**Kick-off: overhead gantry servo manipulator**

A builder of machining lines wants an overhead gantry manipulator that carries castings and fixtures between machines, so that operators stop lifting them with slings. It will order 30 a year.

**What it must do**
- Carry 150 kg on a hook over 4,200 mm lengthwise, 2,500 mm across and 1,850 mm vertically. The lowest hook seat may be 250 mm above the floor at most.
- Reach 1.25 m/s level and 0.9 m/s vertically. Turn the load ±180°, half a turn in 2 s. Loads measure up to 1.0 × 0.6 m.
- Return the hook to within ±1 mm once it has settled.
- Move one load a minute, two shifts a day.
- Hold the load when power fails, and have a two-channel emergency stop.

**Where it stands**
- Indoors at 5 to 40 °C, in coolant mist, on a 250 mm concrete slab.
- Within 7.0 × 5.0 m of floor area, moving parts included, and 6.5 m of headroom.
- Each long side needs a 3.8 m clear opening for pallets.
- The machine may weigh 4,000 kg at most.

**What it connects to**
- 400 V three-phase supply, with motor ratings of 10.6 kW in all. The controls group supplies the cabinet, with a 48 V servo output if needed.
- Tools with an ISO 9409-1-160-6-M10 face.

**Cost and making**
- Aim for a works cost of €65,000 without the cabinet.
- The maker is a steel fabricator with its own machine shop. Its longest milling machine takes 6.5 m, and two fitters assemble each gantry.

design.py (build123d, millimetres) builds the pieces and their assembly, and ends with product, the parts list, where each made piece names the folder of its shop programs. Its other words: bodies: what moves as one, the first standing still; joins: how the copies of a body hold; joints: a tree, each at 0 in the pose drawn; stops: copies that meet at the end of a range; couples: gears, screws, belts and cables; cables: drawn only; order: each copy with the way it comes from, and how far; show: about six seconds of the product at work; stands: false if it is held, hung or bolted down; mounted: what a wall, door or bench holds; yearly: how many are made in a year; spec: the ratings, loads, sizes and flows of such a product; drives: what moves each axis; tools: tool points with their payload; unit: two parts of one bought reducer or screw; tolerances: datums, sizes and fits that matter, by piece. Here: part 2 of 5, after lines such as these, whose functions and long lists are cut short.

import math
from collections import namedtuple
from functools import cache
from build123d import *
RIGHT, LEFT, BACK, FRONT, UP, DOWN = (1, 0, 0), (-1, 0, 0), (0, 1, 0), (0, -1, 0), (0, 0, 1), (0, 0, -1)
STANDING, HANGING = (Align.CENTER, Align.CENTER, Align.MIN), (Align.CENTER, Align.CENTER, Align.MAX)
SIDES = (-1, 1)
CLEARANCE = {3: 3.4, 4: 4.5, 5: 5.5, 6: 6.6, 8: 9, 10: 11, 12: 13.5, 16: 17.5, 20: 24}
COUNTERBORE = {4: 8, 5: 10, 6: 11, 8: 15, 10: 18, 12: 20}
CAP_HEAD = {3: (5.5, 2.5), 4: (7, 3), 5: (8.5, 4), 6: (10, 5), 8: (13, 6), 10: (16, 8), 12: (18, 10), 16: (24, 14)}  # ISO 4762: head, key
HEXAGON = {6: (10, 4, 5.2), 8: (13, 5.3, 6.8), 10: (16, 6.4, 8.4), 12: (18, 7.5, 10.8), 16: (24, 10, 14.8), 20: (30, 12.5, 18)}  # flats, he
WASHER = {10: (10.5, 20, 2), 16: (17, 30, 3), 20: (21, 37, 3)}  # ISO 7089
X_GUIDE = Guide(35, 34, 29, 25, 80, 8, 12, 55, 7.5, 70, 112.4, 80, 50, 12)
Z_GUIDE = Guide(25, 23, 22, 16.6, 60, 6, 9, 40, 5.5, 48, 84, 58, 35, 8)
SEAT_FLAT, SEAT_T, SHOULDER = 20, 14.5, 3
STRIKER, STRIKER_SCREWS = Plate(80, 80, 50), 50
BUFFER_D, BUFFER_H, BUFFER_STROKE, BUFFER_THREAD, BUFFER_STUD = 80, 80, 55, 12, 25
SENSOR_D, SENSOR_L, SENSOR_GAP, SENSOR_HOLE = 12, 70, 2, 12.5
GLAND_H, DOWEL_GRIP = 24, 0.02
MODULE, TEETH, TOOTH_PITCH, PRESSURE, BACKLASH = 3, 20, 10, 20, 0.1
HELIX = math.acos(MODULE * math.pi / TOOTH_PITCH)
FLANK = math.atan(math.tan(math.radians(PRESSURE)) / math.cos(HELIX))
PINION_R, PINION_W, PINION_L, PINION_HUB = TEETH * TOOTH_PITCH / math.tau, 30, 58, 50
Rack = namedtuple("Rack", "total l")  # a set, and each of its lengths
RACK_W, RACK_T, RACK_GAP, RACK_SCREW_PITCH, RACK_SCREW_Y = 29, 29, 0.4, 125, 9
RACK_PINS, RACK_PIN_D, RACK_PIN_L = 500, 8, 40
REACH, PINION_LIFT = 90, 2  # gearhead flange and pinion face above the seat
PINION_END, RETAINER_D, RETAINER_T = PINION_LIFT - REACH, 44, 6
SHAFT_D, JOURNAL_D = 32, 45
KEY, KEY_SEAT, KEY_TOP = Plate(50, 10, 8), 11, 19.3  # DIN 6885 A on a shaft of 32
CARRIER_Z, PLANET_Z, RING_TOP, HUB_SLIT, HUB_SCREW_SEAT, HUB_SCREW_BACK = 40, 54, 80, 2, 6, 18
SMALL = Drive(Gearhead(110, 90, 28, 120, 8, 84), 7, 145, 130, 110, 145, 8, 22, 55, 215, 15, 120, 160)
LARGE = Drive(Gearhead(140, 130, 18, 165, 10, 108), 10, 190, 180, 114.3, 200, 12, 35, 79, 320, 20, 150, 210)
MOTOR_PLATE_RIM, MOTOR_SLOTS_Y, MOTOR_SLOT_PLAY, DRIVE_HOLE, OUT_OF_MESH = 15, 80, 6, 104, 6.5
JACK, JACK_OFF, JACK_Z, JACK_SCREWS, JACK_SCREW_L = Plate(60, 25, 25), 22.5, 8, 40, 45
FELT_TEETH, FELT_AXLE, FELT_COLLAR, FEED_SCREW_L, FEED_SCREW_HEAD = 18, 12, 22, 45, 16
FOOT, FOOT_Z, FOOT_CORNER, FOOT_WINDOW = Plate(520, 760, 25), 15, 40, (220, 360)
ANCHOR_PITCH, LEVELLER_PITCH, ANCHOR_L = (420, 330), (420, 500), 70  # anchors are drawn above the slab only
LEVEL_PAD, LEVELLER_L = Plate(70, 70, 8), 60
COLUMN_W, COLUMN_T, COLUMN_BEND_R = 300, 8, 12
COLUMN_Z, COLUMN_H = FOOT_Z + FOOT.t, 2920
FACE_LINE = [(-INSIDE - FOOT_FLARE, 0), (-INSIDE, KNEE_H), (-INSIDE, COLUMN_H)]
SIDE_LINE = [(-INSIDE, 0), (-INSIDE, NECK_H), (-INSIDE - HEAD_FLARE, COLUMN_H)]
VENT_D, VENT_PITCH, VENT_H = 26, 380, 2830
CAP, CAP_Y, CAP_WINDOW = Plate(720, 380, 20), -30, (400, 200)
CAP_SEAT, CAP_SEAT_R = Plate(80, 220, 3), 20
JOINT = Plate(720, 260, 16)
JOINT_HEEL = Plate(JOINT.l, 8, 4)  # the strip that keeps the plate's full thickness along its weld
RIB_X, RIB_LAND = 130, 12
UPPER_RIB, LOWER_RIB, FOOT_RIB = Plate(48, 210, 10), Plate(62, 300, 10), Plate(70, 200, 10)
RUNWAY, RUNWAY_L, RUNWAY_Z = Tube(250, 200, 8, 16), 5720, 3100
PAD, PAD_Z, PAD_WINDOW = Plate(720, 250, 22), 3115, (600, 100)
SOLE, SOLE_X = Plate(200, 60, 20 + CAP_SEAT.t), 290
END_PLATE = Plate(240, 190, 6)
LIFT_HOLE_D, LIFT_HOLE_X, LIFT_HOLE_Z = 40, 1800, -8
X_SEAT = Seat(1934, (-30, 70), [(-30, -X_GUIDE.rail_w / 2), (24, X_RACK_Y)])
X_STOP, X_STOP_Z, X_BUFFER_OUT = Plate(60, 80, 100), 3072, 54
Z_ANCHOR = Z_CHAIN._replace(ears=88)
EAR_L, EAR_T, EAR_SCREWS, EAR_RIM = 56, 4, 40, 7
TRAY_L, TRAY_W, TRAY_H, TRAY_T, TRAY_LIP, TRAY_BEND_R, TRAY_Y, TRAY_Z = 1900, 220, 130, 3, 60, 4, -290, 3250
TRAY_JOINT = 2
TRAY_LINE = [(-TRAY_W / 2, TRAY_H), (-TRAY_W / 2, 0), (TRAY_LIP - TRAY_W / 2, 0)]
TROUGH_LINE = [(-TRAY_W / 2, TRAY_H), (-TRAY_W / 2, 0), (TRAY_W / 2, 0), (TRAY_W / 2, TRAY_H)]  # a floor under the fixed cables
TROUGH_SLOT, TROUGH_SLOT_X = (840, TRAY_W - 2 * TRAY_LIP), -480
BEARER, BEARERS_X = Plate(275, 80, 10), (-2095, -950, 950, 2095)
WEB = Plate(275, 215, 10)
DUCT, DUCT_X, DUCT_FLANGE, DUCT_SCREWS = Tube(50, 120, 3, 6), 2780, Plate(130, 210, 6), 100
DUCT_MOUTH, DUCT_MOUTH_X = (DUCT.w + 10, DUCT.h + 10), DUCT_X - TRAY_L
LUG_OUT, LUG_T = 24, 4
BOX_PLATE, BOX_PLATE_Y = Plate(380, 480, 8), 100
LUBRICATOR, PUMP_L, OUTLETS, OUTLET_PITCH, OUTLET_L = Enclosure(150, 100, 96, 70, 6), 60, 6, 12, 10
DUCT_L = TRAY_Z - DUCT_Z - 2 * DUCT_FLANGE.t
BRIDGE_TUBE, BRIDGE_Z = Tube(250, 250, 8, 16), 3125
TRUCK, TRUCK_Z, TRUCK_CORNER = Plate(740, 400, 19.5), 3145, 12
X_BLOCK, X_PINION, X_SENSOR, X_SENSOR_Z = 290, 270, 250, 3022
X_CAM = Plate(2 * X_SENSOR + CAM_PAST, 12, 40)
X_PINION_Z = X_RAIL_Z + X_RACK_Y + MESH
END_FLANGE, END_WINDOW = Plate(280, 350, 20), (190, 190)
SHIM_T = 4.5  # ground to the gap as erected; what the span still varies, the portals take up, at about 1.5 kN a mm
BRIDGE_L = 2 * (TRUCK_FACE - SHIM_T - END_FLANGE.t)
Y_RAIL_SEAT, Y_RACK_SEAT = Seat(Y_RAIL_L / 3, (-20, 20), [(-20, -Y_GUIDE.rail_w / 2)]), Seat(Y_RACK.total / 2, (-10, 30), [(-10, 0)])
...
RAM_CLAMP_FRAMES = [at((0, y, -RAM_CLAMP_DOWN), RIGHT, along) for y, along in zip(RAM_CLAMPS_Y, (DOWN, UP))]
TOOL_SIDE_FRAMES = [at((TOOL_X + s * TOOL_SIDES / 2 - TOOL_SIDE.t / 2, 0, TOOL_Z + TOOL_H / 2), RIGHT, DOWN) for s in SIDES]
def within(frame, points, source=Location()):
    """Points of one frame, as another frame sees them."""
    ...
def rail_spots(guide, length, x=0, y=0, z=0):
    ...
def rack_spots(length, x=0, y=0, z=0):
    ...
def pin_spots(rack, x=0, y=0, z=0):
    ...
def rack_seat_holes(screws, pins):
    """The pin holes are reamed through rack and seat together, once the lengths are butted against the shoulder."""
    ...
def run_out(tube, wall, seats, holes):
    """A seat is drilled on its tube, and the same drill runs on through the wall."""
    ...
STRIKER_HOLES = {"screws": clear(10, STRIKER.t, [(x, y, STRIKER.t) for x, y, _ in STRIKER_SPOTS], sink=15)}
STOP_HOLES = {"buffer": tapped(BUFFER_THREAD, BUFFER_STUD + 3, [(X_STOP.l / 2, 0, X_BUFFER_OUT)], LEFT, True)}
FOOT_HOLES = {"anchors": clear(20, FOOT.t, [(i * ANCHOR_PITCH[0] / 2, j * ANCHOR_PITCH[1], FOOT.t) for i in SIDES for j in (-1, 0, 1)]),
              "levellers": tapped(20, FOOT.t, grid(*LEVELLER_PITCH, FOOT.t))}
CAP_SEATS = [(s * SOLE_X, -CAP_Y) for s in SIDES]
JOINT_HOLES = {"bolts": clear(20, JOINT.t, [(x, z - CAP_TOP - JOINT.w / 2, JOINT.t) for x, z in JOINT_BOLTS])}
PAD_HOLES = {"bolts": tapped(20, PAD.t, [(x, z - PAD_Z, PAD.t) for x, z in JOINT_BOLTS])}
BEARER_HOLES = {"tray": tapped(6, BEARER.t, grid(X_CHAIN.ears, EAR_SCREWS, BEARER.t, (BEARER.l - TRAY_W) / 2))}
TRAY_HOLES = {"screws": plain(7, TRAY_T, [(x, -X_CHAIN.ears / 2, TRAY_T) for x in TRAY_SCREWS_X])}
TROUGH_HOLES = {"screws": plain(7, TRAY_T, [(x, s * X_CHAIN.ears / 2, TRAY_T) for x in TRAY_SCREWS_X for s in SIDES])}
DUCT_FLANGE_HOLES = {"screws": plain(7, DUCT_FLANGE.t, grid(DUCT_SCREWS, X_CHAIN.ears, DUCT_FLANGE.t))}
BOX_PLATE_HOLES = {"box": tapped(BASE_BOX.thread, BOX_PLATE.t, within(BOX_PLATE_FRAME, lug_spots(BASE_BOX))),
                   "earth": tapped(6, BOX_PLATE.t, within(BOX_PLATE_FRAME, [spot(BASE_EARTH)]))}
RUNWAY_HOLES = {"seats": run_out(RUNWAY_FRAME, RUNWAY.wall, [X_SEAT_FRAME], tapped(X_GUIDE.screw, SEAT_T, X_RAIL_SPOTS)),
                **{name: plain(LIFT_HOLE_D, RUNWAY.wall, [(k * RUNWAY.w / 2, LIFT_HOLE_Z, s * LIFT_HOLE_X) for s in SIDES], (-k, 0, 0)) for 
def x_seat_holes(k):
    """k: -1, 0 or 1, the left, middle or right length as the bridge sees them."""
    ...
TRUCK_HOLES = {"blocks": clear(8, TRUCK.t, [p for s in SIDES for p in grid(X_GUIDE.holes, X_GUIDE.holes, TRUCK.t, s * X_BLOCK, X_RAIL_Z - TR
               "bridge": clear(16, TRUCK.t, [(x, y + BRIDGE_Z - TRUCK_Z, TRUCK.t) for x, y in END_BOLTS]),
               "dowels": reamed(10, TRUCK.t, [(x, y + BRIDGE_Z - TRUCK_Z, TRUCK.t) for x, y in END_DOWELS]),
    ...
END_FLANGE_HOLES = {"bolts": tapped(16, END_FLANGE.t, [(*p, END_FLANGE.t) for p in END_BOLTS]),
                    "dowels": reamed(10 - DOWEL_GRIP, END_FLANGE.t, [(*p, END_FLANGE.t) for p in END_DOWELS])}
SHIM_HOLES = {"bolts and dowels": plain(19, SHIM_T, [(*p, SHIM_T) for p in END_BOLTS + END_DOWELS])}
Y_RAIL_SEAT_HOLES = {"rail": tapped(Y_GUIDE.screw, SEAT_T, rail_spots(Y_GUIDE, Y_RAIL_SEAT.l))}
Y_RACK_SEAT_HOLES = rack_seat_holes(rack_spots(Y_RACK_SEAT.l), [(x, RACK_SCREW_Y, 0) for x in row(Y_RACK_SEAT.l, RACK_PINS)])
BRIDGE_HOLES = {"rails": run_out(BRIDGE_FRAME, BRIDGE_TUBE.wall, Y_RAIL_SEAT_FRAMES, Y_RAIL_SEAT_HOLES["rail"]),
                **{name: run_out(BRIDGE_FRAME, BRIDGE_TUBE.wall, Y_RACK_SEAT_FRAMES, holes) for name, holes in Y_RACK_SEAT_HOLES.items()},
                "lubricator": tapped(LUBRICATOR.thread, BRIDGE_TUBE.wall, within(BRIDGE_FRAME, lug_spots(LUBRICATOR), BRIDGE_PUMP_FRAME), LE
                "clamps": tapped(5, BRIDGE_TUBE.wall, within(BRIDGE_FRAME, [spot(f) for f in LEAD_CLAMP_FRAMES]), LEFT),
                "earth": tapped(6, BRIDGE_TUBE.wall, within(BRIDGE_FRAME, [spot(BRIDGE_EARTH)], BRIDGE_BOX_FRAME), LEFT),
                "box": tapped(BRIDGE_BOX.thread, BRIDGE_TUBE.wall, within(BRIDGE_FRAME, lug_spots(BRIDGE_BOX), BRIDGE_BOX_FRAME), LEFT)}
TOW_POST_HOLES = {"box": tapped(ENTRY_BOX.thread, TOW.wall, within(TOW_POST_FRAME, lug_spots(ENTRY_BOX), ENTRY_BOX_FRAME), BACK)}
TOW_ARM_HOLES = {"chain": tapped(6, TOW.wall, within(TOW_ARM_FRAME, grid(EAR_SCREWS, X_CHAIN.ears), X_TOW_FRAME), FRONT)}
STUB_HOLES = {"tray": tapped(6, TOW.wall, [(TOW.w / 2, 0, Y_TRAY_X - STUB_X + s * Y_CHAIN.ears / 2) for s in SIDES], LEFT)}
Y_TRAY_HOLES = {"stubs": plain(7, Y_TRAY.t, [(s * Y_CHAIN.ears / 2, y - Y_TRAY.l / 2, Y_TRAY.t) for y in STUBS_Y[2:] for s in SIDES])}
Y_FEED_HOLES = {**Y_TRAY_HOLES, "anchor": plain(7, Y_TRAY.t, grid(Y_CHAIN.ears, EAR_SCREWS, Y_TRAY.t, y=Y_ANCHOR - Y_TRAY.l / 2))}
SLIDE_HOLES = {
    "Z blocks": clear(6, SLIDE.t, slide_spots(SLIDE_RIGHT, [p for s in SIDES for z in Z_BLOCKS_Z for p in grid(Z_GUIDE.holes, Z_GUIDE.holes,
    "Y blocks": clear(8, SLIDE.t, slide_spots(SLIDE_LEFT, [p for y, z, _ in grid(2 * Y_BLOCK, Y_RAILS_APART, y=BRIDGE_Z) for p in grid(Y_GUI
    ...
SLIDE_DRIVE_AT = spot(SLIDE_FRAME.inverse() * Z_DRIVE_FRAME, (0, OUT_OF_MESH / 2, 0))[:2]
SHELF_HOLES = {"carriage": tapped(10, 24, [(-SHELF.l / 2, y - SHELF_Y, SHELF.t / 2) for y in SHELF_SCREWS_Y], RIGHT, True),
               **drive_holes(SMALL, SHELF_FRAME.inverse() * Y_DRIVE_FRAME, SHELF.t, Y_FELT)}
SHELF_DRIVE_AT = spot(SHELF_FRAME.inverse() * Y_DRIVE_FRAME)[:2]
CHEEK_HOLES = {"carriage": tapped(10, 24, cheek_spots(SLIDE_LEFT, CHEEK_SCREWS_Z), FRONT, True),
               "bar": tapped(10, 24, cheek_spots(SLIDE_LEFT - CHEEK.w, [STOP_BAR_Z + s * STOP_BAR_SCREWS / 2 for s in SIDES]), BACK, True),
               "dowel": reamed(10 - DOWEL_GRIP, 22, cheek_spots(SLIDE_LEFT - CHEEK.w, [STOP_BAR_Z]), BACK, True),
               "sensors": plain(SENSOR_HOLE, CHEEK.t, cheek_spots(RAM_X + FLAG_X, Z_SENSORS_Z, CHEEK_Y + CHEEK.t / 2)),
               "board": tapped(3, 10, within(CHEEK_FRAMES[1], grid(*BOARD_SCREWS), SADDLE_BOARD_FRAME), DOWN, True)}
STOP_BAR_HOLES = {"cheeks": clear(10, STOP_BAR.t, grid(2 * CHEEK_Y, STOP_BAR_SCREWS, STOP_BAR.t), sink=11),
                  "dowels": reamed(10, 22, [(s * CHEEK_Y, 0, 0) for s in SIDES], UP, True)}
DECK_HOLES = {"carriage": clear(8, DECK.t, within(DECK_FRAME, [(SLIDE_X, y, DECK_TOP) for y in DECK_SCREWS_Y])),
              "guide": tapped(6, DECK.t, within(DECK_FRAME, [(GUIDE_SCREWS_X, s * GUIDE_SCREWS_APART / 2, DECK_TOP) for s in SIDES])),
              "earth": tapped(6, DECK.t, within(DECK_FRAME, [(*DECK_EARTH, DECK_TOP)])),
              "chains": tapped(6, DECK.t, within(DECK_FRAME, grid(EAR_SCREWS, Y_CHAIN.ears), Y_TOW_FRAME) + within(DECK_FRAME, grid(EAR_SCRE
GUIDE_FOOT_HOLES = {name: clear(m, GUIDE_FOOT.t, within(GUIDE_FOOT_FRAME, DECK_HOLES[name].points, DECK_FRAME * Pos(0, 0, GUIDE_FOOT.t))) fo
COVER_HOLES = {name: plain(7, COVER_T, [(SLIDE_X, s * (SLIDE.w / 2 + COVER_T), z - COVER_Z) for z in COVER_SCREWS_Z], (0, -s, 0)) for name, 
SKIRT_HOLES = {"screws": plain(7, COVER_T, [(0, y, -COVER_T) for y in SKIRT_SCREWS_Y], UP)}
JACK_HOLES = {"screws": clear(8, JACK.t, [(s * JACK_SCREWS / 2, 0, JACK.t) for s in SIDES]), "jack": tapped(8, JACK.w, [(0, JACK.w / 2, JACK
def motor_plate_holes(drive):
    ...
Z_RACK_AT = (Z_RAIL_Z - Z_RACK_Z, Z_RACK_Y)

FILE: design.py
Z_RACK_SEAT_HOLES = {"master rail": tapped(Z_GUIDE.screw, SEAT_T, rail_spots(Z_GUIDE, Z_RAIL_L, y=-Z_RAIL_Y)),
                     **rack_seat_holes(rack_spots(Z_RACK.total, *Z_RACK_AT), pin_spots(Z_RACK, *Z_RACK_AT))}
Z_RAIL_SEAT_HOLES = {"second rail": tapped(Z_GUIDE.screw, SEAT_T, rail_spots(Z_GUIDE, Z_RAIL_L, y=Z_RAIL_Y))}
HATCH_FRAME = at((0, -RAM_TUBE.h / 2, HATCH_Z), FRONT)
HATCH_HOLES = {"screws": clear(5, HATCH.t, grid(*HATCH_SCREWS, HATCH.t))}
RAM_CAP_HOLES = {"hanger": tapped(8, RAM_CAP.t, within(Pos(0, 0, RAM_TOP), [(*p, 0) for p in HANGER_SCREWS], HANGER_FRAME))}
HANGER_HOLES = {"cap": clear(8, HANGER.t, [(*p, HANGER.t) for p in HANGER_SCREWS]),
                "chain": tapped(6, HANGER.t, [spot(Z_ANCHOR_FRAMES[0], p) for p in grid(EAR_SCREWS, Z_ANCHOR.ears)], LEFT),
                "clamps": tapped(5, HANGER.t, [spot(f) for f in RAM_CLAMP_FRAMES], LEFT)}
LUG_HOLES = {"buffer": tapped(BUFFER_THREAD, BUFFER_STUD + 3, [(LUG_BUFFER - LUG.l / 2, 0, LUG.t)], DOWN, True)}
RAM_HOLES = {**{name: run_out(RAM_FRAME, RAM_TUBE.wall, [Z_SEAT_FRAME], holes) for name, holes in {**Z_RACK_SEAT_HOLES, **Z_RAIL_SEAT_HOLES}.items()},
             "hand hole": plain(HATCH_HOLE, RAM_TUBE.wall, within(RAM_FRAME, [(0, 0, 0)], HATCH_FRAME), BACK),
             "earth": tapped(6, RAM_TUBE.wall, within(RAM_FRAME, [RAM_EARTH], Pos(0, RAM_TUBE.wall)), FRONT),
             "hatch": tapped(5, RAM_TUBE.wall, within(RAM_FRAME, grid(*HATCH_SCREWS), HATCH_FRAME), BACK)}
RAM_FLANGE_HOLES = {"wrist": tapped(12, RAM_FLANGE.t, grid(WRIST_SCREWS, WRIST_SCREWS), UP), "dowels": reamed(8, RAM_FLANGE.t, [(*p, 0) for p in WRIST_DOWELS], UP)}
WRIST_HOLES = {"ram": clear(12, WRIST.t, grid(WRIST_SCREWS, WRIST_SCREWS), UP, 20),
               "reducer": tapped(6, 18, ring(WAVE_PCD, 12, WAVE_Z), UP, True),
               "dog": tapped(8, 18, [(*HOME_AT, 0)], UP, True),
               "reader": tapped(3, 8, [(*p, ENCODER_Z) for p in READER_SCREWS], DOWN, True),
               "lid": tapped(4, 12, ring(LID_PCD, 6, LID_Z), DOWN, True),
               "dowels": reamed(8 - DOWEL_GRIP, 12, [(*p, WRIST.t) for p in WRIST_DOWELS], DOWN, True)}
LID_HOLES = {"housing": clear(4, LID_T, ring(LID_PCD, 6, LID_T), sink=4.5),
             "brake": clear(5, LID_T, ring(BRAKE_PCD, 4, LID_T, 45)),
             "sockets": tapped(20, LID_T, [(0, s * LID_SOCKET_Y, LID_T) for s in SIDES], fine=True)}
ROTOR_SHAFT_HOLES = {"reducer": clear(4, ROTOR_FLOOR, ring(WAVE_IN_PCD, 6), UP)}
FLANGE_HOLES = {"reducer": clear(6, FLANGE_T, ring(WAVE_OUT_PCD, 12), UP, FLANGE_T - 12),
                "tool": tapped(10, FLANGE_STEP, ring(FLANGE_PCD, 6, 0, 30), UP),
                "dowel": reamed(FLANGE_DOWEL - DOWEL_GRIP, 12, [(FLANGE_PCD / 2, 0, 0)], UP, True)}
TOOL_SIDE_SPOTS = [(s * TOOL_SIDES / 2, y) for s in SIDES for y in TOOL_SCREWS_Y]
TOOL_TOP_HOLES = {"flange": clear(10, TOOL_PLATE.t, ring(FLANGE_PCD, 6, TOOL_PLATE.t, 30, -TOOL_X)),
                  "dowel": reamed(FLANGE_DOWEL, TOOL_PLATE.t, [(FLANGE_PCD / 2 - TOOL_X, 0, TOOL_PLATE.t)]),
                  "sensor": plain(SENSOR_HOLE, TOOL_PLATE.t, [(HOME_AT[0] - TOOL_X, HOME_AT[1], TOOL_PLATE.t)]),
                  "sides": clear(8, TOOL_PLATE.t, [(*p, TOOL_PLATE.t) for p in TOOL_SIDE_SPOTS])}
TOOL_BOTTOM_HOLES = {"sides": clear(8, TOOL_PLATE.t, [(*p, 0) for p in TOOL_SIDE_SPOTS], UP),
                     "socket": clear(16, TOOL_PLATE.t, [(HOOK_X - TOOL_X, 0, 0)], UP),
                     "dowel": reamed(6, TOOL_PLATE.t, [(HOOK_X - TOOL_X, SOCKET_DOWEL, 0)], UP),
                     "board": tapped(3, 10, grid(*BOARD_SCREWS, TOOL_PLATE.t, -TOOL_X), DOWN, True)}
LEFT_SIDE_HOLES = {**{name: tapped(8, 17, [(s * TOOL_SIDE.l / 2, y, TOOL_SIDE.t / 2) for y in TOOL_SCREWS_Y], (-s, 0, 0), True) for name, s in (("top", -1), ("bottom", 1))},
                   **{name: tapped(6, 12, [(k * TOOL_COVER_SCREWS / 2, s * TOOL_SIDE.w / 2, TOOL_SIDE.t / 2) for k in SIDES], (0, -s, 0), True) for name, s in (("front", -1), ("rear", 1))}}
TOOL_RIGHT = TOOL_X + TOOL_PLATE.l / 2
RIGHT_SIDE_HOLES = {**LEFT_SIDE_HOLES,
                    "arm": clear(8, TOOL_SIDE.t, within(TOOL_SIDE_FRAMES[1], [(TOOL_RIGHT - TOOL_SIDE.t, 0, PROBE_Z + z) for z in ARM_SCREWS_Z]), UP),
                    "probe": tapped(16, TOOL_SIDE.t, within(TOOL_SIDE_FRAMES[1], [(TOOL_RIGHT, *PROBE_GLAND)]), fine=True),
                    "hose": tapped(20, TOOL_SIDE.t, within(TOOL_SIDE_FRAMES[1], [(TOOL_RIGHT, *HOSE_GLAND)]), fine=True)}
TOOL_COVER_HOLES = {"screws": plain(7, TOOL_COVER.t, grid(TOOL_SIDES, TOOL_COVER_SCREWS, TOOL_COVER.t))}
ARM_HOLES = {"side": tapped(8, 17, [(0, z, ARM_T / 2) for z in ARM_SCREWS_Z], RIGHT, True),
             "probe": tapped(PROBE_THREAD, ARM_OUTLINE[3][1], [(PROBE_X - TOOL_RIGHT, 0, ARM_T / 2)], BACK, fine=True)}
SOCKET_HOLES = {"screw": tapped(16, 26, [(0, 0, SOCKET_L)], DOWN, True), "dowel": reamed(6 - DOWEL_GRIP, 10, [(0, SOCKET_DOWEL, SOCKET_L)], DOWN, True),
                "cross bolt": plain(10.2, SOCKET_D, [(0, -SOCKET_D / 2, SOCKET_BOLT)], BACK)}
HOOK_RAMP_FRAME = Pos(HOOK_R, 0, -HOOK_STEM) * Rot(0, -HOOK_RISE, 0) * Pos(0, 0, -HOOK_R)  # where the seat's bend ends
HORN_FRAME = Pos(*spot(HOOK_RAMP_FRAME, (HOOK_RAMP, 0, -HOOK_CREST_R))) * Pos(0, 0, HOOK_CREST_R + HOOK_D / 2)  # on the crest
HOOK_HOLES = {"cross bolt": plain(10.2, HOOK_D, [(0, -HOOK_D / 2, SOCKET_BOLT - SOCKET_DEPTH)], BACK),
              "horn": plain(HORN_D, HORN_SUNK, [spot(HORN_FRAME)], way(HORN_FRAME, DOWN))._replace(blind=True)}
BOARD_HOLES = {"screws": plain(3.2, BOARD.t, grid(*BOARD_SCREWS, BOARD.t))}


# ================================================================ columns
def make_foot_plate():
    return flat_plate(FOOT, FOOT_CORNER, FOOT_WINDOW, FOOT_HOLES)


def make_levelling_pad():
    return flat_plate(LEVEL_PAD, LEVEL_PAD.t)


def make_grout_bed():
    """Poured under the foot, round pads, screws and anchors, once the rails are level and parallel."""
    bed, pad = flat_plate(FOOT._replace(t=FOOT_Z), FOOT_CORNER, FOOT_WINDOW), make_levelling_pad()
    with BuildPart() as grout:
        add(bed)
        with GridLocations(*LEVELLER_PITCH, 2, 2):
            add(pad, mode=Mode.SUBTRACT)
        with Locations(*FOOT_HOLES["anchors"].points, *FOOT_HOLES["levellers"].points):
            Hole(FOOT_HOLES["levellers"].d / 2)
    return grout.part


def make_column_face():
    """Front or rear wall: cut to the flare of the head, bent to the flare of the foot."""
    edge = beside(SIDE_LINE, COLUMN_T)
    edge.append((edge[-1][0], COLUMN_H))
    section = Plane.YZ * bent_section(FACE_LINE, COLUMN_T, COLUMN_BEND_R)
    with BuildPart() as wall:
        extrude(section, amount=CAP.l, both=True)
        with BuildSketch(Plane.XZ):
            Polygon(*[(-x, z) for x, z in edge], *edge[::-1], align=None)
            with Locations(*[(s * VENT_PITCH / 2, VENT_H) for s in SIDES]):
                Circle(VENT_D / 2, mode=Mode.SUBTRACT)
        extrude(amount=COLUMN_W, mode=Mode.INTERSECT)
    return wall.part


def make_column_side():
    """Side wall: cut to the flare of the foot, bent to the flare of the head."""
    section = Plane.XZ * bent_section(SIDE_LINE, COLUMN_T, COLUMN_BEND_R)
    with BuildPart() as wall:
        extrude(section, amount=COLUMN_W, both=True)
        with BuildSketch(Plane.YZ):
            Polygon(*[(-y, z) for y, z in FACE_LINE], *FACE_LINE[::-1], align=None)
        extrude(amount=-CAP.l, mode=Mode.INTERSECT)
    return wall.part


def make_cap_plate():
    plate = flat_plate(CAP, CAP.t / 2, CAP_WINDOW, window_at=(0, -CAP_Y))
    with BuildPart() as cap:
        add(plate)
        with BuildSketch(Plane.XY.offset(CAP.t)):
            with Locations(*CAP_SEATS):
                RectangleRounded(CAP_SEAT.l, CAP_SEAT.w, CAP_SEAT_R)
        extrude(amount=-CAP_SEAT.t, mode=Mode.SUBTRACT)
    return cap.part


def make_joint_plate():
    """Its milled face lies on z = 0."""
    with BuildPart() as plate:
        Box(*JOINT, align=STANDING)
        with Locations((0, (JOINT_HEEL.w - JOINT.w) / 2)):
            Box(*JOINT_HEEL, align=HANGING)
        drill(JOINT_HOLES)
    return plate.part


def gusset(size):
    """A triangle with blunt tips, its root corner cut away for the weld that passes there."""
    with BuildPart() as rib:
        with BuildSketch():
            Polygon((RIB_LAND, 0), (size.l, 0), (size.l, RIB_LAND), (RIB_LAND, size.w), (0, size.w), (0, RIB_LAND), align=None)
        extrude(amount=size.t / 2, both=True)
    return rib.part


def make_upper_rib():
    return gusset(UPPER_RIB)


def make_lower_rib():
    return gusset(LOWER_RIB)


def make_foot_rib():
    return gusset(FOOT_RIB)


# ================================================================ runways, tray and duct
def make_runway():
    return box_tube(RUNWAY, RUNWAY_L, RUNWAY_HOLES)


def make_left_x_seat():
    return milled_seat(X_SEAT, x_seat_holes(-1))


def make_middle_x_seat():
    return milled_seat(X_SEAT, x_seat_holes(0))


def make_right_x_seat():
    return milled_seat(X_SEAT, x_seat_holes(1))


def make_runway_pad():
    return flat_plate(PAD, 0, PAD_WINDOW, PAD_HOLES)


def make_sole_bar():
    return flat_plate(SOLE)


def make_runway_end_plate():
    return flat_plate(END_PLATE, RUNWAY.r - END_PLATE.t)


def make_end_stop():
    return flat_plate(X_STOP, holes=STOP_HOLES)


def make_striker():
    return flat_plate(STRIKER, holes=STRIKER_HOLES)


def make_x_limit_cam():
    return flat_plate(X_CAM)


def make_y_limit_cam():
    return flat_plate(Y_CAM)


def make_tray_web():
    return gusset(WEB)


def make_tray_bearer():
    return flat_plate(BEARER, holes=BEARER_HOLES)


def make_tray_side():
    section = Plane.YZ * bent_section(TRAY_LINE, TRAY_T, TRAY_BEND_R)
    with BuildPart() as side:
        extrude(section, amount=(TRAY_L - TRAY_JOINT) / 2, both=True)
        drill(TRAY_HOLES)
    return side.part


def trough(window, x):
    section = Plane.YZ * bent_section(TROUGH_LINE, TRAY_T, TRAY_BEND_R)
    with BuildPart() as channel:
        extrude(section, amount=(TRAY_L - TRAY_JOINT) / 2, both=True)
        with BuildSketch():
            with Locations((x, 0)):
                RectangleRounded(*window, TRUCK_CORNER)
        extrude(amount=TRAY_T, mode=Mode.SUBTRACT)
        drill(TROUGH_HOLES)
    return channel.part


def make_middle_trough():
    return trough(TROUGH_SLOT, TROUGH_SLOT_X)


def make_feed_trough():
    return trough(DUCT_MOUTH, DUCT_MOUTH_X)


def make_cable_duct():
    return box_tube(DUCT, DUCT_L)


def make_duct_flange():
    return flat_plate(DUCT_FLANGE, DUCT_FLANGE.t, (DUCT.w - 2 * DUCT.wall, DUCT.h - 2 * DUCT.wall), DUCT_FLANGE_HOLES)


def make_box_plate():
    return flat_plate(BOX_PLATE, BOX_PLATE.t, holes=BOX_PLATE_HOLES)


# ================================================================ bridge
def make_truck_plate():
    with BuildPart() as truck:
        with BuildSketch():
            RectangleRounded(TRUCK.l, TRUCK.w, TRUCK_CORNER)
            with Locations((0, BRIDGE_Z - TRUCK_Z)):
                RectangleRounded(*END_WINDOW, END_FLANGE.t, mode=Mode.SUBTRACT)
            with Locations((X_PINION, X_PINION_Z - TRUCK_Z)):
                Circle(DRIVE_HOLE / 2, mode=Mode.SUBTRACT)
        extrude(amount=TRUCK.t)
        drill(TRUCK_HOLES)
    return truck.part


def make_bridge_beam():
    return box_tube(BRIDGE_TUBE, BRIDGE_L, BRIDGE_HOLES)


def make_bridge_flange():
    return flat_plate(END_FLANGE, TRUCK_CORNER, END_WINDOW, END_FLANGE_HOLES)


def make_bridge_shim():
    return flat_plate(END_FLANGE._replace(t=SHIM_T), TRUCK_CORNER, END_WINDOW, SHIM_HOLES)


def make_y_rail_seat():
    return milled_seat(Y_RAIL_SEAT, Y_RAIL_SEAT_HOLES)


def make_y_rack_seat():
    return milled_seat(Y_RACK_SEAT, Y_RACK_SEAT_HOLES)


def make_tow_post():
    return box_tube(TOW, TOW_POST_L, TOW_POST_HOLES)

def make_tow_arm():
    return box_tube(TOW, TOW_ARM_L, TOW_ARM_HOLES)


def make_tray_stub():
    return box_tube(TOW, STUB_L, STUB_HOLES)


def make_y_tray():
    section = Plane.XZ * bent_section(Y_TRAY_LINE, Y_TRAY.t, Y_TRAY.t)
    with BuildPart() as tray:
        extrude(section, amount=(Y_TRAY.l - TRAY_JOINT) / 2, both=True)
        drill(Y_TRAY_HOLES)
    return tray.part


def make_y_feed_tray():
    channel = make_y_tray()
    with BuildPart() as tray:
        add(channel)
        with BuildSketch():
            with Locations((0, Y_FEED - Y_TRAY.l / 2)):
                RectangleRounded(*Y_FEED_WINDOW, TRUCK_CORNER)
        extrude(amount=Y_TRAY.t, mode=Mode.SUBTRACT)
        drill({"anchor": Y_FEED_HOLES["anchor"]})
    return tray.part


# ================================================================ drive mounts
def motor_plate(drive):
    with BuildPart() as plate:
        with BuildSketch():
            Rectangle(drive.ears + 2 * MOTOR_PLATE_RIM, drive.plate_w)
            Circle(drive.head.pilot / 2, mode=Mode.SUBTRACT)  # H7 for the gearhead's pilot
            with GridLocations(drive.ears, MOTOR_SLOTS_Y, 2, 2):
                SlotCenterToCenter(MOTOR_SLOT_PLAY, CLEARANCE[10], rotation=90, mode=Mode.SUBTRACT)
        extrude(amount=-drive.plate_t)
        chamfer(plate.edges().filter_by(GeomType.CIRCLE).group_by(SortBy.RADIUS)[-1], LEAD_IN)
        drill(motor_plate_holes(drive))
    return plate.part


def make_drive_plate():
    return motor_plate(SMALL)


def make_z_drive_plate():
    return motor_plate(LARGE)


def make_pinion_retainer():
    return sleeve(CLEARANCE[12], RETAINER_D, RETAINER_T)


def make_jack_bar():
    return flat_plate(JACK, holes=JACK_HOLES)


# ================================================================ carriage
def make_saddle_plate():
    with BuildPart() as saddle:
        with BuildSketch():
            Rectangle(SLIDE.l, SLIDE.w)
            with Locations(SLIDE_DRIVE_AT):
                Circle(Z_PINION_HOLE / 2, mode=Mode.SUBTRACT)
        extrude(amount=SLIDE.t)
        for low, high in Y_GROOVES:
            with Locations(((low + high) / 2, 0, SLIDE.t)):
                Box(high - low, SLIDE.w, GROOVE, align=HANGING, mode=Mode.SUBTRACT)
        for low, high in Z_GROOVES:
            with Locations((0, (low + high) / 2)):
                Box(SLIDE.l, high - low, GROOVE, align=STANDING, mode=Mode.SUBTRACT)
        drill(SLIDE_HOLES)
    return saddle.part


def make_drive_shelf():
    with BuildPart() as shelf:
        with BuildSketch():
            Rectangle(SHELF.l, SHELF.w)
            with Locations(SHELF_DRIVE_AT):
                Circle(DRIVE_HOLE / 2, mode=Mode.SUBTRACT)
        extrude(amount=SHELF.t)
        drill(SHELF_HOLES)
    return shelf.part


def make_yoke_cheek():
    """Its long edge stands on the saddle; its top is mitred at 45 degrees."""
    x, y = CHEEK.l / 2, CHEEK.w / 2
    with BuildPart() as cheek:
        with BuildSketch():
            Polygon((-x, -y), (x - CHEEK.w, -y), (x, y), (-x, y), align=None)
        extrude(amount=CHEEK.t)
        drill(CHEEK_HOLES)
    return cheek.part


def make_stop_bar():
    return flat_plate(STOP_BAR, holes=STOP_BAR_HOLES)


def make_chain_deck():
    return flat_plate(DECK, DECK.t, holes=DECK_HOLES)


def make_guide_foot():
    return flat_plate(GUIDE_FOOT, DECK.t, holes=GUIDE_FOOT_HOLES)


def make_guide_brace():
    """Its sole stands on the foot; its head reaches over the chain's end bracket and laps the trough's side."""
    with BuildPart() as brace:
        with BuildSketch() as outline:
            Polygon((0, 0), (BRACE_SOLE, 0), (BRACE_SOLE, Z_TROUGH_RISE), (BRACE.l, Z_TROUGH_RISE), (BRACE.l, BRACE.w), (BRACE.l - BRACE_HEAD, BRACE.w), (0, RIB_LAND), align=None)
            fillet(outline.vertices().sort_by_distance((BRACE_SOLE, Z_TROUGH_RISE, 0))[0], BRACE_R)
        extrude(amount=BRACE.t / 2, both=True)
    return brace.part


def make_guide_trough():
    """A channel whose lips begin above the braces. Their edges are broken, as the links pass them."""
    section = bent_section(Z_TROUGH_LINE, Z_TROUGH.t, Z_TROUGH.t)
    with BuildPart() as channel:
        extrude(section, amount=Z_TROUGH.l)
        chamfer(channel.edges().filter_by(Axis.Z).sort_by(Axis.X)[:4], LIP_BREAK)
        with Locations((LIP_RELIEF - Z_TROUGH_DEEP, 0)):
            Box(2 * LIP, 2 * Z_TROUGH.w, LIP_START, align=(Align.MAX, Align.CENTER, Align.MIN), mode=Mode.SUBTRACT)
    return channel.part


def make_guide_post():
    return sleeve(POST_D - 2 * POST_WALL, POST_D, POST_L)


def make_saddle_cover():
    section = bent_section(COVER_LINE, COVER_T, COVER_R)
    with BuildPart() as cover:
        extrude(section, amount=COVER_H / 2, both=True)
        with Locations((SLIDE_RIGHT, 0, BRIDGE_Z - COVER_Z)):
            Box(2 * COVER_NOTCH[0], 2 * SLIDE.w, COVER_NOTCH[1], mode=Mode.SUBTRACT)  # for the strikers
        drill(COVER_HOLES)
    return cover.part


def make_cover_top():
    return flat_plate(COVER_TOP, COVER_R + COVER_T)


def make_skirt():
    section = Plane.XZ * bent_section(SKIRT_LINE, COVER_T, COVER_T)
    with BuildPart() as skirt:
        extrude(section, amount=SKIRT_W / 2, both=True)
        drill(SKIRT_HOLES)
    return skirt.part


# ================================================================ ram
def make_ram_tube():
    return box_tube(RAM_TUBE, RAM_L, RAM_HOLES)


def make_z_rack_seat():
    return milled_seat(Z_RACK_SEAT, Z_RACK_SEAT_HOLES)


def make_z_rail_seat():
    return milled_seat(Z_RAIL_SEAT, Z_RAIL_SEAT_HOLES)


def make_ram_end_plate():
    return flat_plate(RAM_FLANGE, WRIST_CORNER, RAM_WINDOW, RAM_FLANGE_HOLES)


def make_ram_cap():
    return flat_plate(RAM_CAP, RAM_CAP.t, RAM_CAP_WINDOW, RAM_CAP_HOLES, (Z_CHAIN_X, 0))


def make_chain_hanger():
    section = Plane.XZ * bent_section(HANGER_LINE, HANGER.t, HANGER.t)
    with BuildPart() as hanger:
        extrude(section, amount=HANGER.w / 2, both=True)
        drill(HANGER_HOLES)
    return hanger.part


def make_stop_lug():
    return flat_plate(LUG, holes=LUG_HOLES)


def make_limit_flag():
    return flat_plate(FLAG)


BAIL_LEAN = math.radians(90 - BAIL_ANGLE / 2)
BAIL_START = (-BAIL_R * math.cos(BAIL_LEAN) - BAIL_LEG * math.sin(BAIL_LEAN), BAIL_D / 2 * math.sin(BAIL_LEAN))


def make_lifting_bail():
    x, z = BAIL_R * math.cos(BAIL_LEAN), BAIL_START[1] + BAIL_LEG * math.cos(BAIL_LEAN)
    with BuildPart() as bail:
        with BuildLine(Plane.XZ) as path:
            Line(BAIL_START, (-x, z))
            RadiusArc((-x, z), (x, z), BAIL_R)
            Line((x, z), (-BAIL_START[0], BAIL_START[1]))
        with BuildSketch(Plane((BAIL_START[0], 0, BAIL_START[1]), z_dir=(math.sin(BAIL_LEAN), 0, math.cos(BAIL_LEAN)))):
            Circle(BAIL_D / 2)
        sweep(path=path.wire())
    return bail.part


def make_hatch():
    return flat_plate(HATCH, WRIST_CORNER, holes=HATCH_HOLES)


# ================================================================ wrist
def make_wrist_housing():
    with BuildPart() as housing:
        Box(*WRIST, align=STANDING)
        for d, z in LOWER_BORES:
            Cylinder(d / 2, z, align=STANDING, mode=Mode.SUBTRACT)
        for d, z in UPPER_BORES:
            with Locations((0, 0, z)):
                Cylinder(d / 2, WRIST.t, align=STANDING, mode=Mode.SUBTRACT)
        for d, z in ((WAVE_BODY, WAVE_Z), (UPPER_BORES[3][0], UPPER_BORES[2][1]), (LID_D, WRIST.t)):
            chamfer(housing.edges().filter_by(GeomType.CIRCLE).sort_by_distance((d / 2, 0, z))[0], LEAD_IN)
        with Locations((0, -LID_SOCKET_Y, LEAD_POCKET_Z)):
            Cylinder(LEAD_POCKET_D / 2, WRIST.t, align=STANDING, mode=Mode.SUBTRACT)
        drill(WRIST_HOLES)
    return housing.part


def turned(outside, inside, holes=None):
    """A turned piece from its outer and inner contour: (diameter, z), both running upward."""
    with BuildPart() as piece:
        with BuildSketch(Plane.XZ):
            Polygon(*[(d / 2, z) for d, z in outside + inside[::-1]], align=None)
        revolve(axis=Axis.Z)
        drill(holes or {})
    return piece.part


ROTOR_SHAFT_Z = WAVE_Z + WAVE_IN
MAGNET_SEAT, RING_SEAT = STATOR_Z - ROTOR_OVER - ROTOR_SHAFT_Z, ENCODER_Z - ROTOR_SHAFT_Z
ROTOR_SHAFT_TOP, FLATS_FROM = LID_Z - BRAKE_H + BRAKE_DISC_Z + BRAKE_DISC_T + 2 - ROTOR_SHAFT_Z, RING_SEAT + READER.t
ROTOR_SHAFT_OUTSIDE = [(ROTOR_SHAFT_D, -ROTOR_SKIRT), (ROTOR_SHAFT_D, MAGNET_SEAT), (ROTOR_BORE - FIT, MAGNET_SEAT), (ROTOR_BORE - FIT, RING_SEAT - 0.3), (ROTOR_BORE - FIT - 0.6, RING_SEAT),
                       (ENCODER_BORE - FIT, RING_SEAT), (ENCODER_BORE - FIT, ROTOR_SHAFT_TOP - LEAD_IN), (ENCODER_BORE - FIT - 2 * LEAD_IN, ROTOR_SHAFT_TOP)]
ROTOR_SHAFT_INSIDE = [(WAVE_IN_D + 2 * LEAD_IN, -ROTOR_SKIRT), (WAVE_IN_D, LEAD_IN - ROTOR_SKIRT), (WAVE_IN_D, 0), (WAVE_BORE, 0),
                      (WAVE_BORE, ROTOR_FLOOR), (WAVE_IN_D, ROTOR_FLOOR), (WAVE_IN_D, ROTOR_SHAFT_TOP)]
FLANGE_TOP = FLANGE_T + FLANGE_RIM
FLANGE_OUTSIDE = [(FLANGE_D - 2, 0), (FLANGE_D, 1), (FLANGE_D, FLANGE_STEP - 1), (FLANGE_D - 2, FLANGE_STEP), (FLANGE_NECK, FLANGE_STEP), (FLANGE_NECK, FLANGE_TOP - 1), (FLANGE_NECK - 2, FLANGE_TOP)]
FLANGE_INSIDE = [(FLANGE_PILOT + 2 * LEAD_IN, 0), (FLANGE_PILOT, LEAD_IN), (FLANGE_PILOT, FLANGE_RECESS), (LINER_BORE, FLANGE_RECESS),
                 (LINER_BORE, LINER_Z), (LINER_D + 0.1, LINER_Z), (LINER_D + 0.1, FLANGE_T - LEAD_IN), (LINER_D + 0.1 + 2 * LEAD_IN, FLANGE_T),
                 (WAVE_OUT_D, FLANGE_T), (WAVE_OUT_D, FLANGE_TOP - LEAD_IN), (WAVE_OUT_D + 2 * LEAD_IN, FLANGE_TOP)]
CENTRING_OUTSIDE = [(FLANGE_PILOT - FIT - 2, 0), (FLANGE_PILOT - FIT, 1), (FLANGE_PILOT - FIT, CENTRING_L - 1), (FLANGE_PILOT - FIT - 2, CENTRING_L)]
CENTRING_INSIDE = [(CENTRING_BORE, 0), (CENTRING_BORE, CENTRING_L)]
LID_OUTSIDE = [(LID_D - 2 * FIT - 1, 0), (LID_D - 2 * FIT, LEAD_IN), (LID_D - 2 * FIT, LID_T - LEAD_IN), (LID_D - 2 * FIT - 1, LID_T)]
LID_INSIDE = [(LID_BORE + 2, 0), (LID_BORE, 1), (LID_BORE, LID_T)]
SOCKET_OUTSIDE = [(SOCKET_D - 8, 0), (SOCKET_D, 4), (SOCKET_D, SOCKET_L - LEAD_IN), (SOCKET_D - 2 * LEAD_IN, SOCKET_L)]
SOCKET_INSIDE = [(SOCKET_BORE + 2, 0), (SOCKET_BORE, 1), (SOCKET_BORE, SOCKET_DEPTH), (24, SOCKET_DEPTH), (0, SOCKET_DEPTH + 12 * math.tan(math.radians(20))), (0, SOCKET_L)]


def make_rotor_shaft():
    """With two flats for the encoder ring's set screws, and a slot across its end for the brake disc's tongues."""
    blank = turned(ROTOR_SHAFT_OUTSIDE, ROTOR_SHAFT_INSIDE, ROTOR_SHAFT_HOLES)
    with BuildPart() as shaft:
        add(blank)
        with Locations((0, 0, FLATS_FROM)), PolarLocations(ENCODER_BORE / 2, 2, -90, 180):
            Box(2 * ROTOR_FLAT, ENCODER_BORE, ROTOR_SHAFT_TOP, align=STANDING, mode=Mode.SUBTRACT)
        with Locations((0, 0, ROTOR_SHAFT_TOP)):
            Box(ROTOR_SHAFT_D, *ROTOR_SLOT, align=HANGING, mode=Mode.SUBTRACT)
    return shaft.part


def make_wrist_lid():
    return turned(LID_OUTSIDE, LID_INSIDE, LID_HOLES)


def make_tool_flange():
    return turned(FLANGE_OUTSIDE, FLANGE_INSIDE, FLANGE_HOLES)


def make_cable_tube():
    return sleeve(LINER_BORE, LINER_D, LINER_L)


def make_centring_ring():
    return turned(CENTRING_OUTSIDE, CENTRING_INSIDE)


# ================================================================ tool
def make_tool_top():
    with BuildPart() as top:
        Box(*TOOL_PLATE, align=STANDING)
        with Locations((-TOOL_X, 0, TOOL_PLATE.t)):
            CounterBoreHole(CENTRING_BORE / 2, FLANGE_PILOT / 2, FLANGE_RECESS)
        chamfer(top.edges().filter_by(GeomType.CIRCLE).sort_by(Axis.Z)[-1], LEAD_IN)
        drill(TOOL_TOP_HOLES)
    return top.part


def make_tool_bottom():
    return flat_plate(TOOL_PLATE, holes=TOOL_BOTTOM_HOLES)


def make_tool_left_side():
    return flat_plate(TOOL_SIDE, holes=LEFT_SIDE_HOLES)


def make_tool_right_side():
    return flat_plate(TOOL_SIDE, holes=RIGHT_SIDE_HOLES)


def make_tool_cover():
    return flat_plate(TOOL_COVER, TOOL_COVER.t, (PANE.l - 2 * PANE_LAP, PANE.w - 2 * PANE_LAP), TOOL_COVER_HOLES, PANE_AT)


def make_tool_window():
    return flat_plate(PANE, WRIST_CORNER)


def make_probe_arm():
    with BuildPart() as arm:
        with BuildSketch():
            Polygon(*ARM_OUTLINE, align=None)
        extrude(amount=ARM_T)
        drill(ARM_HOLES)
    return arm.part


def make_hook_shank():
    return turned(SOCKET_OUTSIDE, SOCKET_INSIDE, SOCKET_HOLES)


def make_hook():
    """An open hook whose seat dips to the wrist's axis and centres the load there; the drooping tip finds the load's eye."""
    ramp_end = HOOK_RAMP_FRAME * Pos(HOOK_RAMP, 0)
    past_crest = ramp_end * Pos(0, 0, -HOOK_CREST_R) * Rot(0, HOOK_RISE + HOOK_DROOP, 0) * Pos(0, 0, HOOK_CREST_R)
    foot, head, knee = ((place.position.X, place.position.Z) for place in (HOOK_RAMP_FRAME, ramp_end, past_crest))
    with BuildPart() as hook:
        with BuildLine(Plane.XZ) as path:
            Line((0, 0), (0, -HOOK_STEM))
            RadiusArc((0, -HOOK_STEM), foot, -HOOK_R)
            Line(foot, head)
            RadiusArc(head, knee, HOOK_CREST_R)
            PolarLine(knee, HOOK_TIP, -HOOK_DROOP)
        with BuildSketch(Plane((0, 0, 0), x_dir=BACK, z_dir=UP)):
            Circle(HOOK_D / 2)
        sweep(path=path.wire())
        chamfer(hook.faces().filter_by(GeomType.PLANE).edges(), HOOK_CHAMFER)
        drill(HOOK_HOLES)
    return hook.part


def make_hook_horn():
    lean = math.radians(HORN_LEAN)
    knee = (HORN_R * (1 - math.cos(lean)), HORN_FOOT + HORN_R * math.sin(lean))
    with BuildPart() as horn:
        with BuildLine(Plane.XZ) as path:
            Line((0, 0), (0, HORN_FOOT))
            RadiusArc((0, HORN_FOOT), knee, HORN_R)
            PolarLine(knee, HORN_TIP, 90 - HORN_LEAN)
        with BuildSketch(Plane((0, 0, 0), x_dir=BACK, z_dir=UP)):
            Circle(HORN_D / 2)
        sweep(path=path.wire())
    return horn.part


def make_junction_board():
    return flat_plate(BOARD, holes=BOARD_HOLES)


# ================================================================ bought parts: fasteners
def make_cap_screw(m, length):
    head, key = CAP_HEAD[m]
    with BuildPart() as screw:
        Cylinder(head / 2, m, align=STANDING)
        Cylinder(m / 2, length, align=HANGING)
        with BuildSketch(Plane.XY.offset(m)):
            RegularPolygon(key / 2, 6, major_radius=False)
        extrude(amount=-0.55 * m, mode=Mode.SUBTRACT)
    return screw.part


def make_hexagon_bolt(m, length):
    with BuildPart() as bolt:
        with BuildSketch():
            RegularPolygon(HEXAGON[m][0] / 2, 6, major_radius=False)
        extrude(amount=HEXAGON[m][1])
        Cylinder(m / 2, length, align=HANGING)
    return bolt.part


def make_nut(m, height=0):
    with BuildPart() as nut:
        with BuildSketch():
            RegularPolygon(HEXAGON[m][0] / 2, 6, major_radius=False)
            Circle(m / 2, mode=Mode.SUBTRACT)
        extrude(amount=height or HEXAGON[m][2])
    return nut.part


def make_washer(m):
    return sleeve(*WASHER[m])


def make_pin(d, length, align=STANDING):
    with BuildPart() as pin:
        Cylinder(d / 2, length, align=align)
        chamfer(pin.edges().filter_by(GeomType.CIRCLE), min(d / 10, 1))
    return pin.part


def make_hole_plug():
    with BuildPart() as plug:
        Cylinder(LIFT_HOLE_D / 2 + 4, 2, align=STANDING)
        Cylinder(LIFT_HOLE_D / 2 - 0.1, RUNWAY.wall + 0.2, align=HANGING)
        with Locations((0, 0, -RUNWAY.wall - 0.1)):
            Cone(LIFT_HOLE_D / 2 - 0.7, LIFT_HOLE_D / 2 + 0.4, 3.9, align=HANGING)  # barb with its lead-in
        Cylinder(LIFT_HOLE_D / 2 - 1.5, RUNWAY.wall + 4, align=HANGING, mode=Mode.SUBTRACT)
    return plug.part


def make_post_cap():
    with BuildPart() as cap:
        with Locations((0, 0, POST_WALL)):
            Cylinder(POST_CAP_D / 2, POST_CAP_L, align=HANGING)
        fillet(cap.edges().sort_by(Axis.Z)[-1], POST_WALL)
        Cylinder(POST_GRIP / 2, POST_CAP_L, align=HANGING, mode=Mode.SUBTRACT)
    return cap.part


def make_buffer_base():
    with BuildPart() as base:
        Cylinder(BUFFER_D / 2, 2, align=STANDING)
        Cylinder(BUFFER_THREAD / 2, BUFFER_STUD, align=HANGING)
    return base.part


def make_buffer():
    with BuildPart() as buffer:
        with Locations((0, 0, BUFFER_H)):
            Cylinder(BUFFER_D / 2, BUFFER_H - 2, align=HANGING)
        fillet(buffer.edges().sort_by(Axis.Z)[-1], 6)
    return buffer.part


# ================================================================ bought parts: guides, racks, gearheads, servos
def rail_section(guide, play=0):
    w, n, h = guide.rail_w / 2 + play, guide.waist / 2 + play, guide.rail_h
    half = [(w, -play), (w, 0.45 * h), (n, 0.58 * h), (n, 0.68 * h), (w, 0.8 * h), (w, 0.95 * h + play), (w - 0.05 * h, h + play)]
    with BuildSketch(Plane.YZ) as section:
        Polygon(*half, *[(-y, z) for y, z in half[::-1]], align=None)
    return section.sketch


def rail_holes(guide, length):
    return clear(guide.screw, guide.rail_h, rail_spots(guide, length, z=guide.rail_h), sink=guide.sink)


def make_rail(guide, length):
    section = rail_section(guide)
    with BuildPart() as rail:
        extrude(section, amount=length / 2, both=True)
        drill({"screws": rail_holes(guide, length)})
    return rail.part


def make_rail_caps(guide, length):
    """A rail's set of closing caps, tapped in flush over its screws."""
    with BuildPart() as caps:
        with Locations(*rail_spots(guide, length, z=guide.rail_h)):
            Cylinder((COUNTERBORE[guide.screw] + 2 * FIT) / 2, guide.sink - guide.screw - 0.5, align=HANGING)
    return caps.part


def block_holes(guide):
    return tapped(guide.screw, guide.deep, grid(guide.holes, guide.holes, guide.height))


def nipple(guide):
    """The tip of a block's grease nipple."""
    return at((guide.length / 2 + 8, 0, guide.height - 8), RIGHT)

def make_block(guide):
    section = rail_section(guide, 0.05)
    with BuildPart() as block:
        with Locations((0, 0, guide.gap)):
            Box(guide.steel, guide.width, guide.height - guide.gap, align=STANDING)
            Box(guide.length, guide.width - 2, guide.height - guide.gap - 2, align=STANDING)  # ball returns and wipers
        with Locations(nipple(guide)):
            Cylinder(3.5, 8, align=HANGING)
        extrude(section, amount=guide.length, both=True, mode=Mode.SUBTRACT)
        drill({"screws": block_holes(guide)})
    return block.part


def rack_holes(rack):
    return {"screws": clear(8, RACK_T, rack_spots(rack.total, z=RACK_T), sink=9), "pins": reamed(RACK_PIN_D, RACK_T, pin_spots(rack, z=RACK_T))}


@cache
def rack_length(length):
    """Left-hand helical teeth along +y; at half its width a gap lies on each end."""
    line, lean = RACK_W - MODULE, RACK_T * math.tan(HELIX)
    tooth = [(s * (TOOTH_PITCH / 4 - up * math.tan(FLANK)), line + up) for s, up in ((1, -1.25 * MODULE), (1, MODULE), (-1, MODULE), (-1, -1.25 * MODULE))]
    teeth = [(x - lean / 2 + dx, y) for x in row(length + 4 * TOOTH_PITCH, TOOTH_PITCH)[::-1] for dx, y in tooth]
    with BuildPart() as rack:
        with BuildSketch():
            Polygon((teeth[-1][0], 0), (teeth[0][0], 0), *teeth, align=None)
        extrude(amount=math.hypot(lean, RACK_T), dir=(lean, 0, RACK_T))
        Box(length - RACK_GAP, 4 * RACK_W, 4 * RACK_T, mode=Mode.INTERSECT)
        drill(rack_holes(Rack(length, length)))
    return rack.part


def make_rack(size):
    """A matched set of lengths, butted at one tooth pitch."""
    stock = rack_length(size.l)
    with BuildPart() as rack:
        with GridLocations(size.l, 1, size.total // size.l, 1):
            add(stock)
    return rack.part


def helical_wheel(teeth):
    """Right-hand helical teeth; level with the rack's middle a tooth points along -y."""
    pitch_r = teeth * TOOTH_PITCH / math.tau
    base, root, tip = pitch_r * math.cos(FLANK), pitch_r - 1.25 * MODULE, pitch_r + MODULE
    twist = math.tan(HELIX) / pitch_r

    def flank(tooth, side, r):
        roll = math.acos(base / max(r, base))
        half = (TOOTH_PITCH / 2 - BACKLASH) / (2 * pitch_r) + math.tan(FLANK) - FLANK - math.tan(roll) + roll
        angle = math.tau * (tooth / teeth - 1 / 4) - twist * (RACK_T / 2 - PINION_LIFT) + side * half
        return r * math.cos(angle), r * math.sin(angle)

    with BuildSketch() as wheel:
        with BuildLine():
            for k in range(teeth):
                for s in SIDES:
                    Line(flank(k, s, root), flank(k, s, base))
                    Spline(*[flank(k, s, base + (tip - base) * (n / 4) ** 2) for n in range(5)])
                Line(flank(k, -1, tip), flank(k, 1, tip))
                Line(flank(k, 1, root), flank(k + 1, -1, root))
        make_face()
    return Solid.extrude_linear_with_rotation(wheel.face(), (0, 0, 0), (0, 0, PINION_W), math.degrees(twist * PINION_W))


def make_pinion():
    teeth = helical_wheel(TEETH)
    with BuildPart() as pinion:
        add(teeth)
        with Locations((0, 0, PINION_W)):
            Cylinder(PINION_HUB / 2, PINION_L - PINION_W, align=STANDING)
        with BuildSketch():
            Circle(SHAFT_D / 2)
            Rectangle(KEY.w, KEY_TOP, align=(Align.CENTER, Align.MIN))
        extrude(amount=PINION_L, mode=Mode.SUBTRACT)
    return pinion.part


def make_felt_pinion():
    teeth = helical_wheel(FELT_TEETH)
    with BuildPart() as felt:
        add(teeth)
        Hole((FELT_AXLE + 0.1) / 2)
    return felt.part


# From the seat's floor to the plate that carries the felt pinion: truck, shelf and saddle
FELT_REACH = {"X": X_GUIDE.height, "Y": REACH - SMALL.plate_t - SHELF.t, "Z": Z_GUIDE.height - GROOVE}


def felt_thread(axis):
    return tapped(8, 28, [(0, 0, FELT_REACH[axis])])


def make_felt_axle(axis):
    with BuildPart() as axle:
        for d, low, high in ((FELT_COLLAR, -2, PINION_LIFT - 0.1), (FELT_AXLE, 0, FELT_REACH[axis]), (FELT_COLLAR, PINION_LIFT + PINION_W + 0.1, FELT_REACH[axis])):
            with Locations((0, 0, low)):
                Cylinder(d / 2, high - low, align=STANDING)
        drill({"feed screw": felt_thread(axis)})
    return axle.part


def make_feed_screw():
    """A hollow screw that holds a felt pinion's axle, with a push-in port for the grease line."""
    bolt = make_hexagon_bolt(8, FEED_SCREW_L)
    with BuildPart() as screw:
        add(bolt)
        Cylinder(5, FEED_SCREW_HEAD, align=STANDING)
        Hole(1)
    return screw.part


OUTLET_FRAMES = [at((LUBRICATOR.l / 2 + OUTLET_L, 0, LUBRICATOR.t / 2 + z), RIGHT) for z in row(OUTLETS * OUTLET_PITCH, OUTLET_PITCH)]


def make_lubricator():
    box = LUBRICATOR
    with BuildPart() as pump:
        Box(box.l + 2 * LUG_OUT, box.screws + LUG_OUT, LUG_T, align=STANDING)
        with Locations(((box.l - PUMP_L) / 2, 0)):
            Box(PUMP_L, box.w, box.t, align=STANDING)
        with Locations(at((0, 0, box.t / 2), RIGHT)):
            Cylinder(box.t / 2 - 2 * LUG_T, box.l)  # cartridge
        with Locations(*OUTLET_FRAMES):
            Cylinder(4.5, OUTLET_L, align=HANGING)
        drill({"lugs": lug_holes(box)})
    return pump.part


KEY_FRAME = at((0, KEY_SEAT, PINION_END + PINION_L / 2), BACK, UP)
SHAFT_END_HOLE = tapped(12, 28, [(0, 0, PINION_END + 1)], UP)


def make_key():
    with BuildPart() as key:
        with BuildSketch():
            SlotOverall(KEY.l, KEY.w)
        extrude(amount=KEY.t)
    return key.part


def gearhead_holes(drive):
    return {"plate": tapped(drive.head.screw, 2 * drive.head.screw, ring(drive.head.pcd, 4, 0, 45), UP), "motor": tapped(drive.screw, 24, ring(drive.pcd, 4, drive.gear_l, 45))}


def hub_screw(drive):
    """The screw of the clamping hub that grips the motor's shaft."""
    return at((HUB_SCREW_SEAT, -drive.shaft / 2 - 5.5, drive.gear_l - HUB_SCREW_BACK), RIGHT)


def hub_thread(drive):
    return tapped(5, 20, [spot(hub_screw(drive), (0, 0, -HUB_SCREW_SEAT - HUB_SLIT / 2))], LEFT)
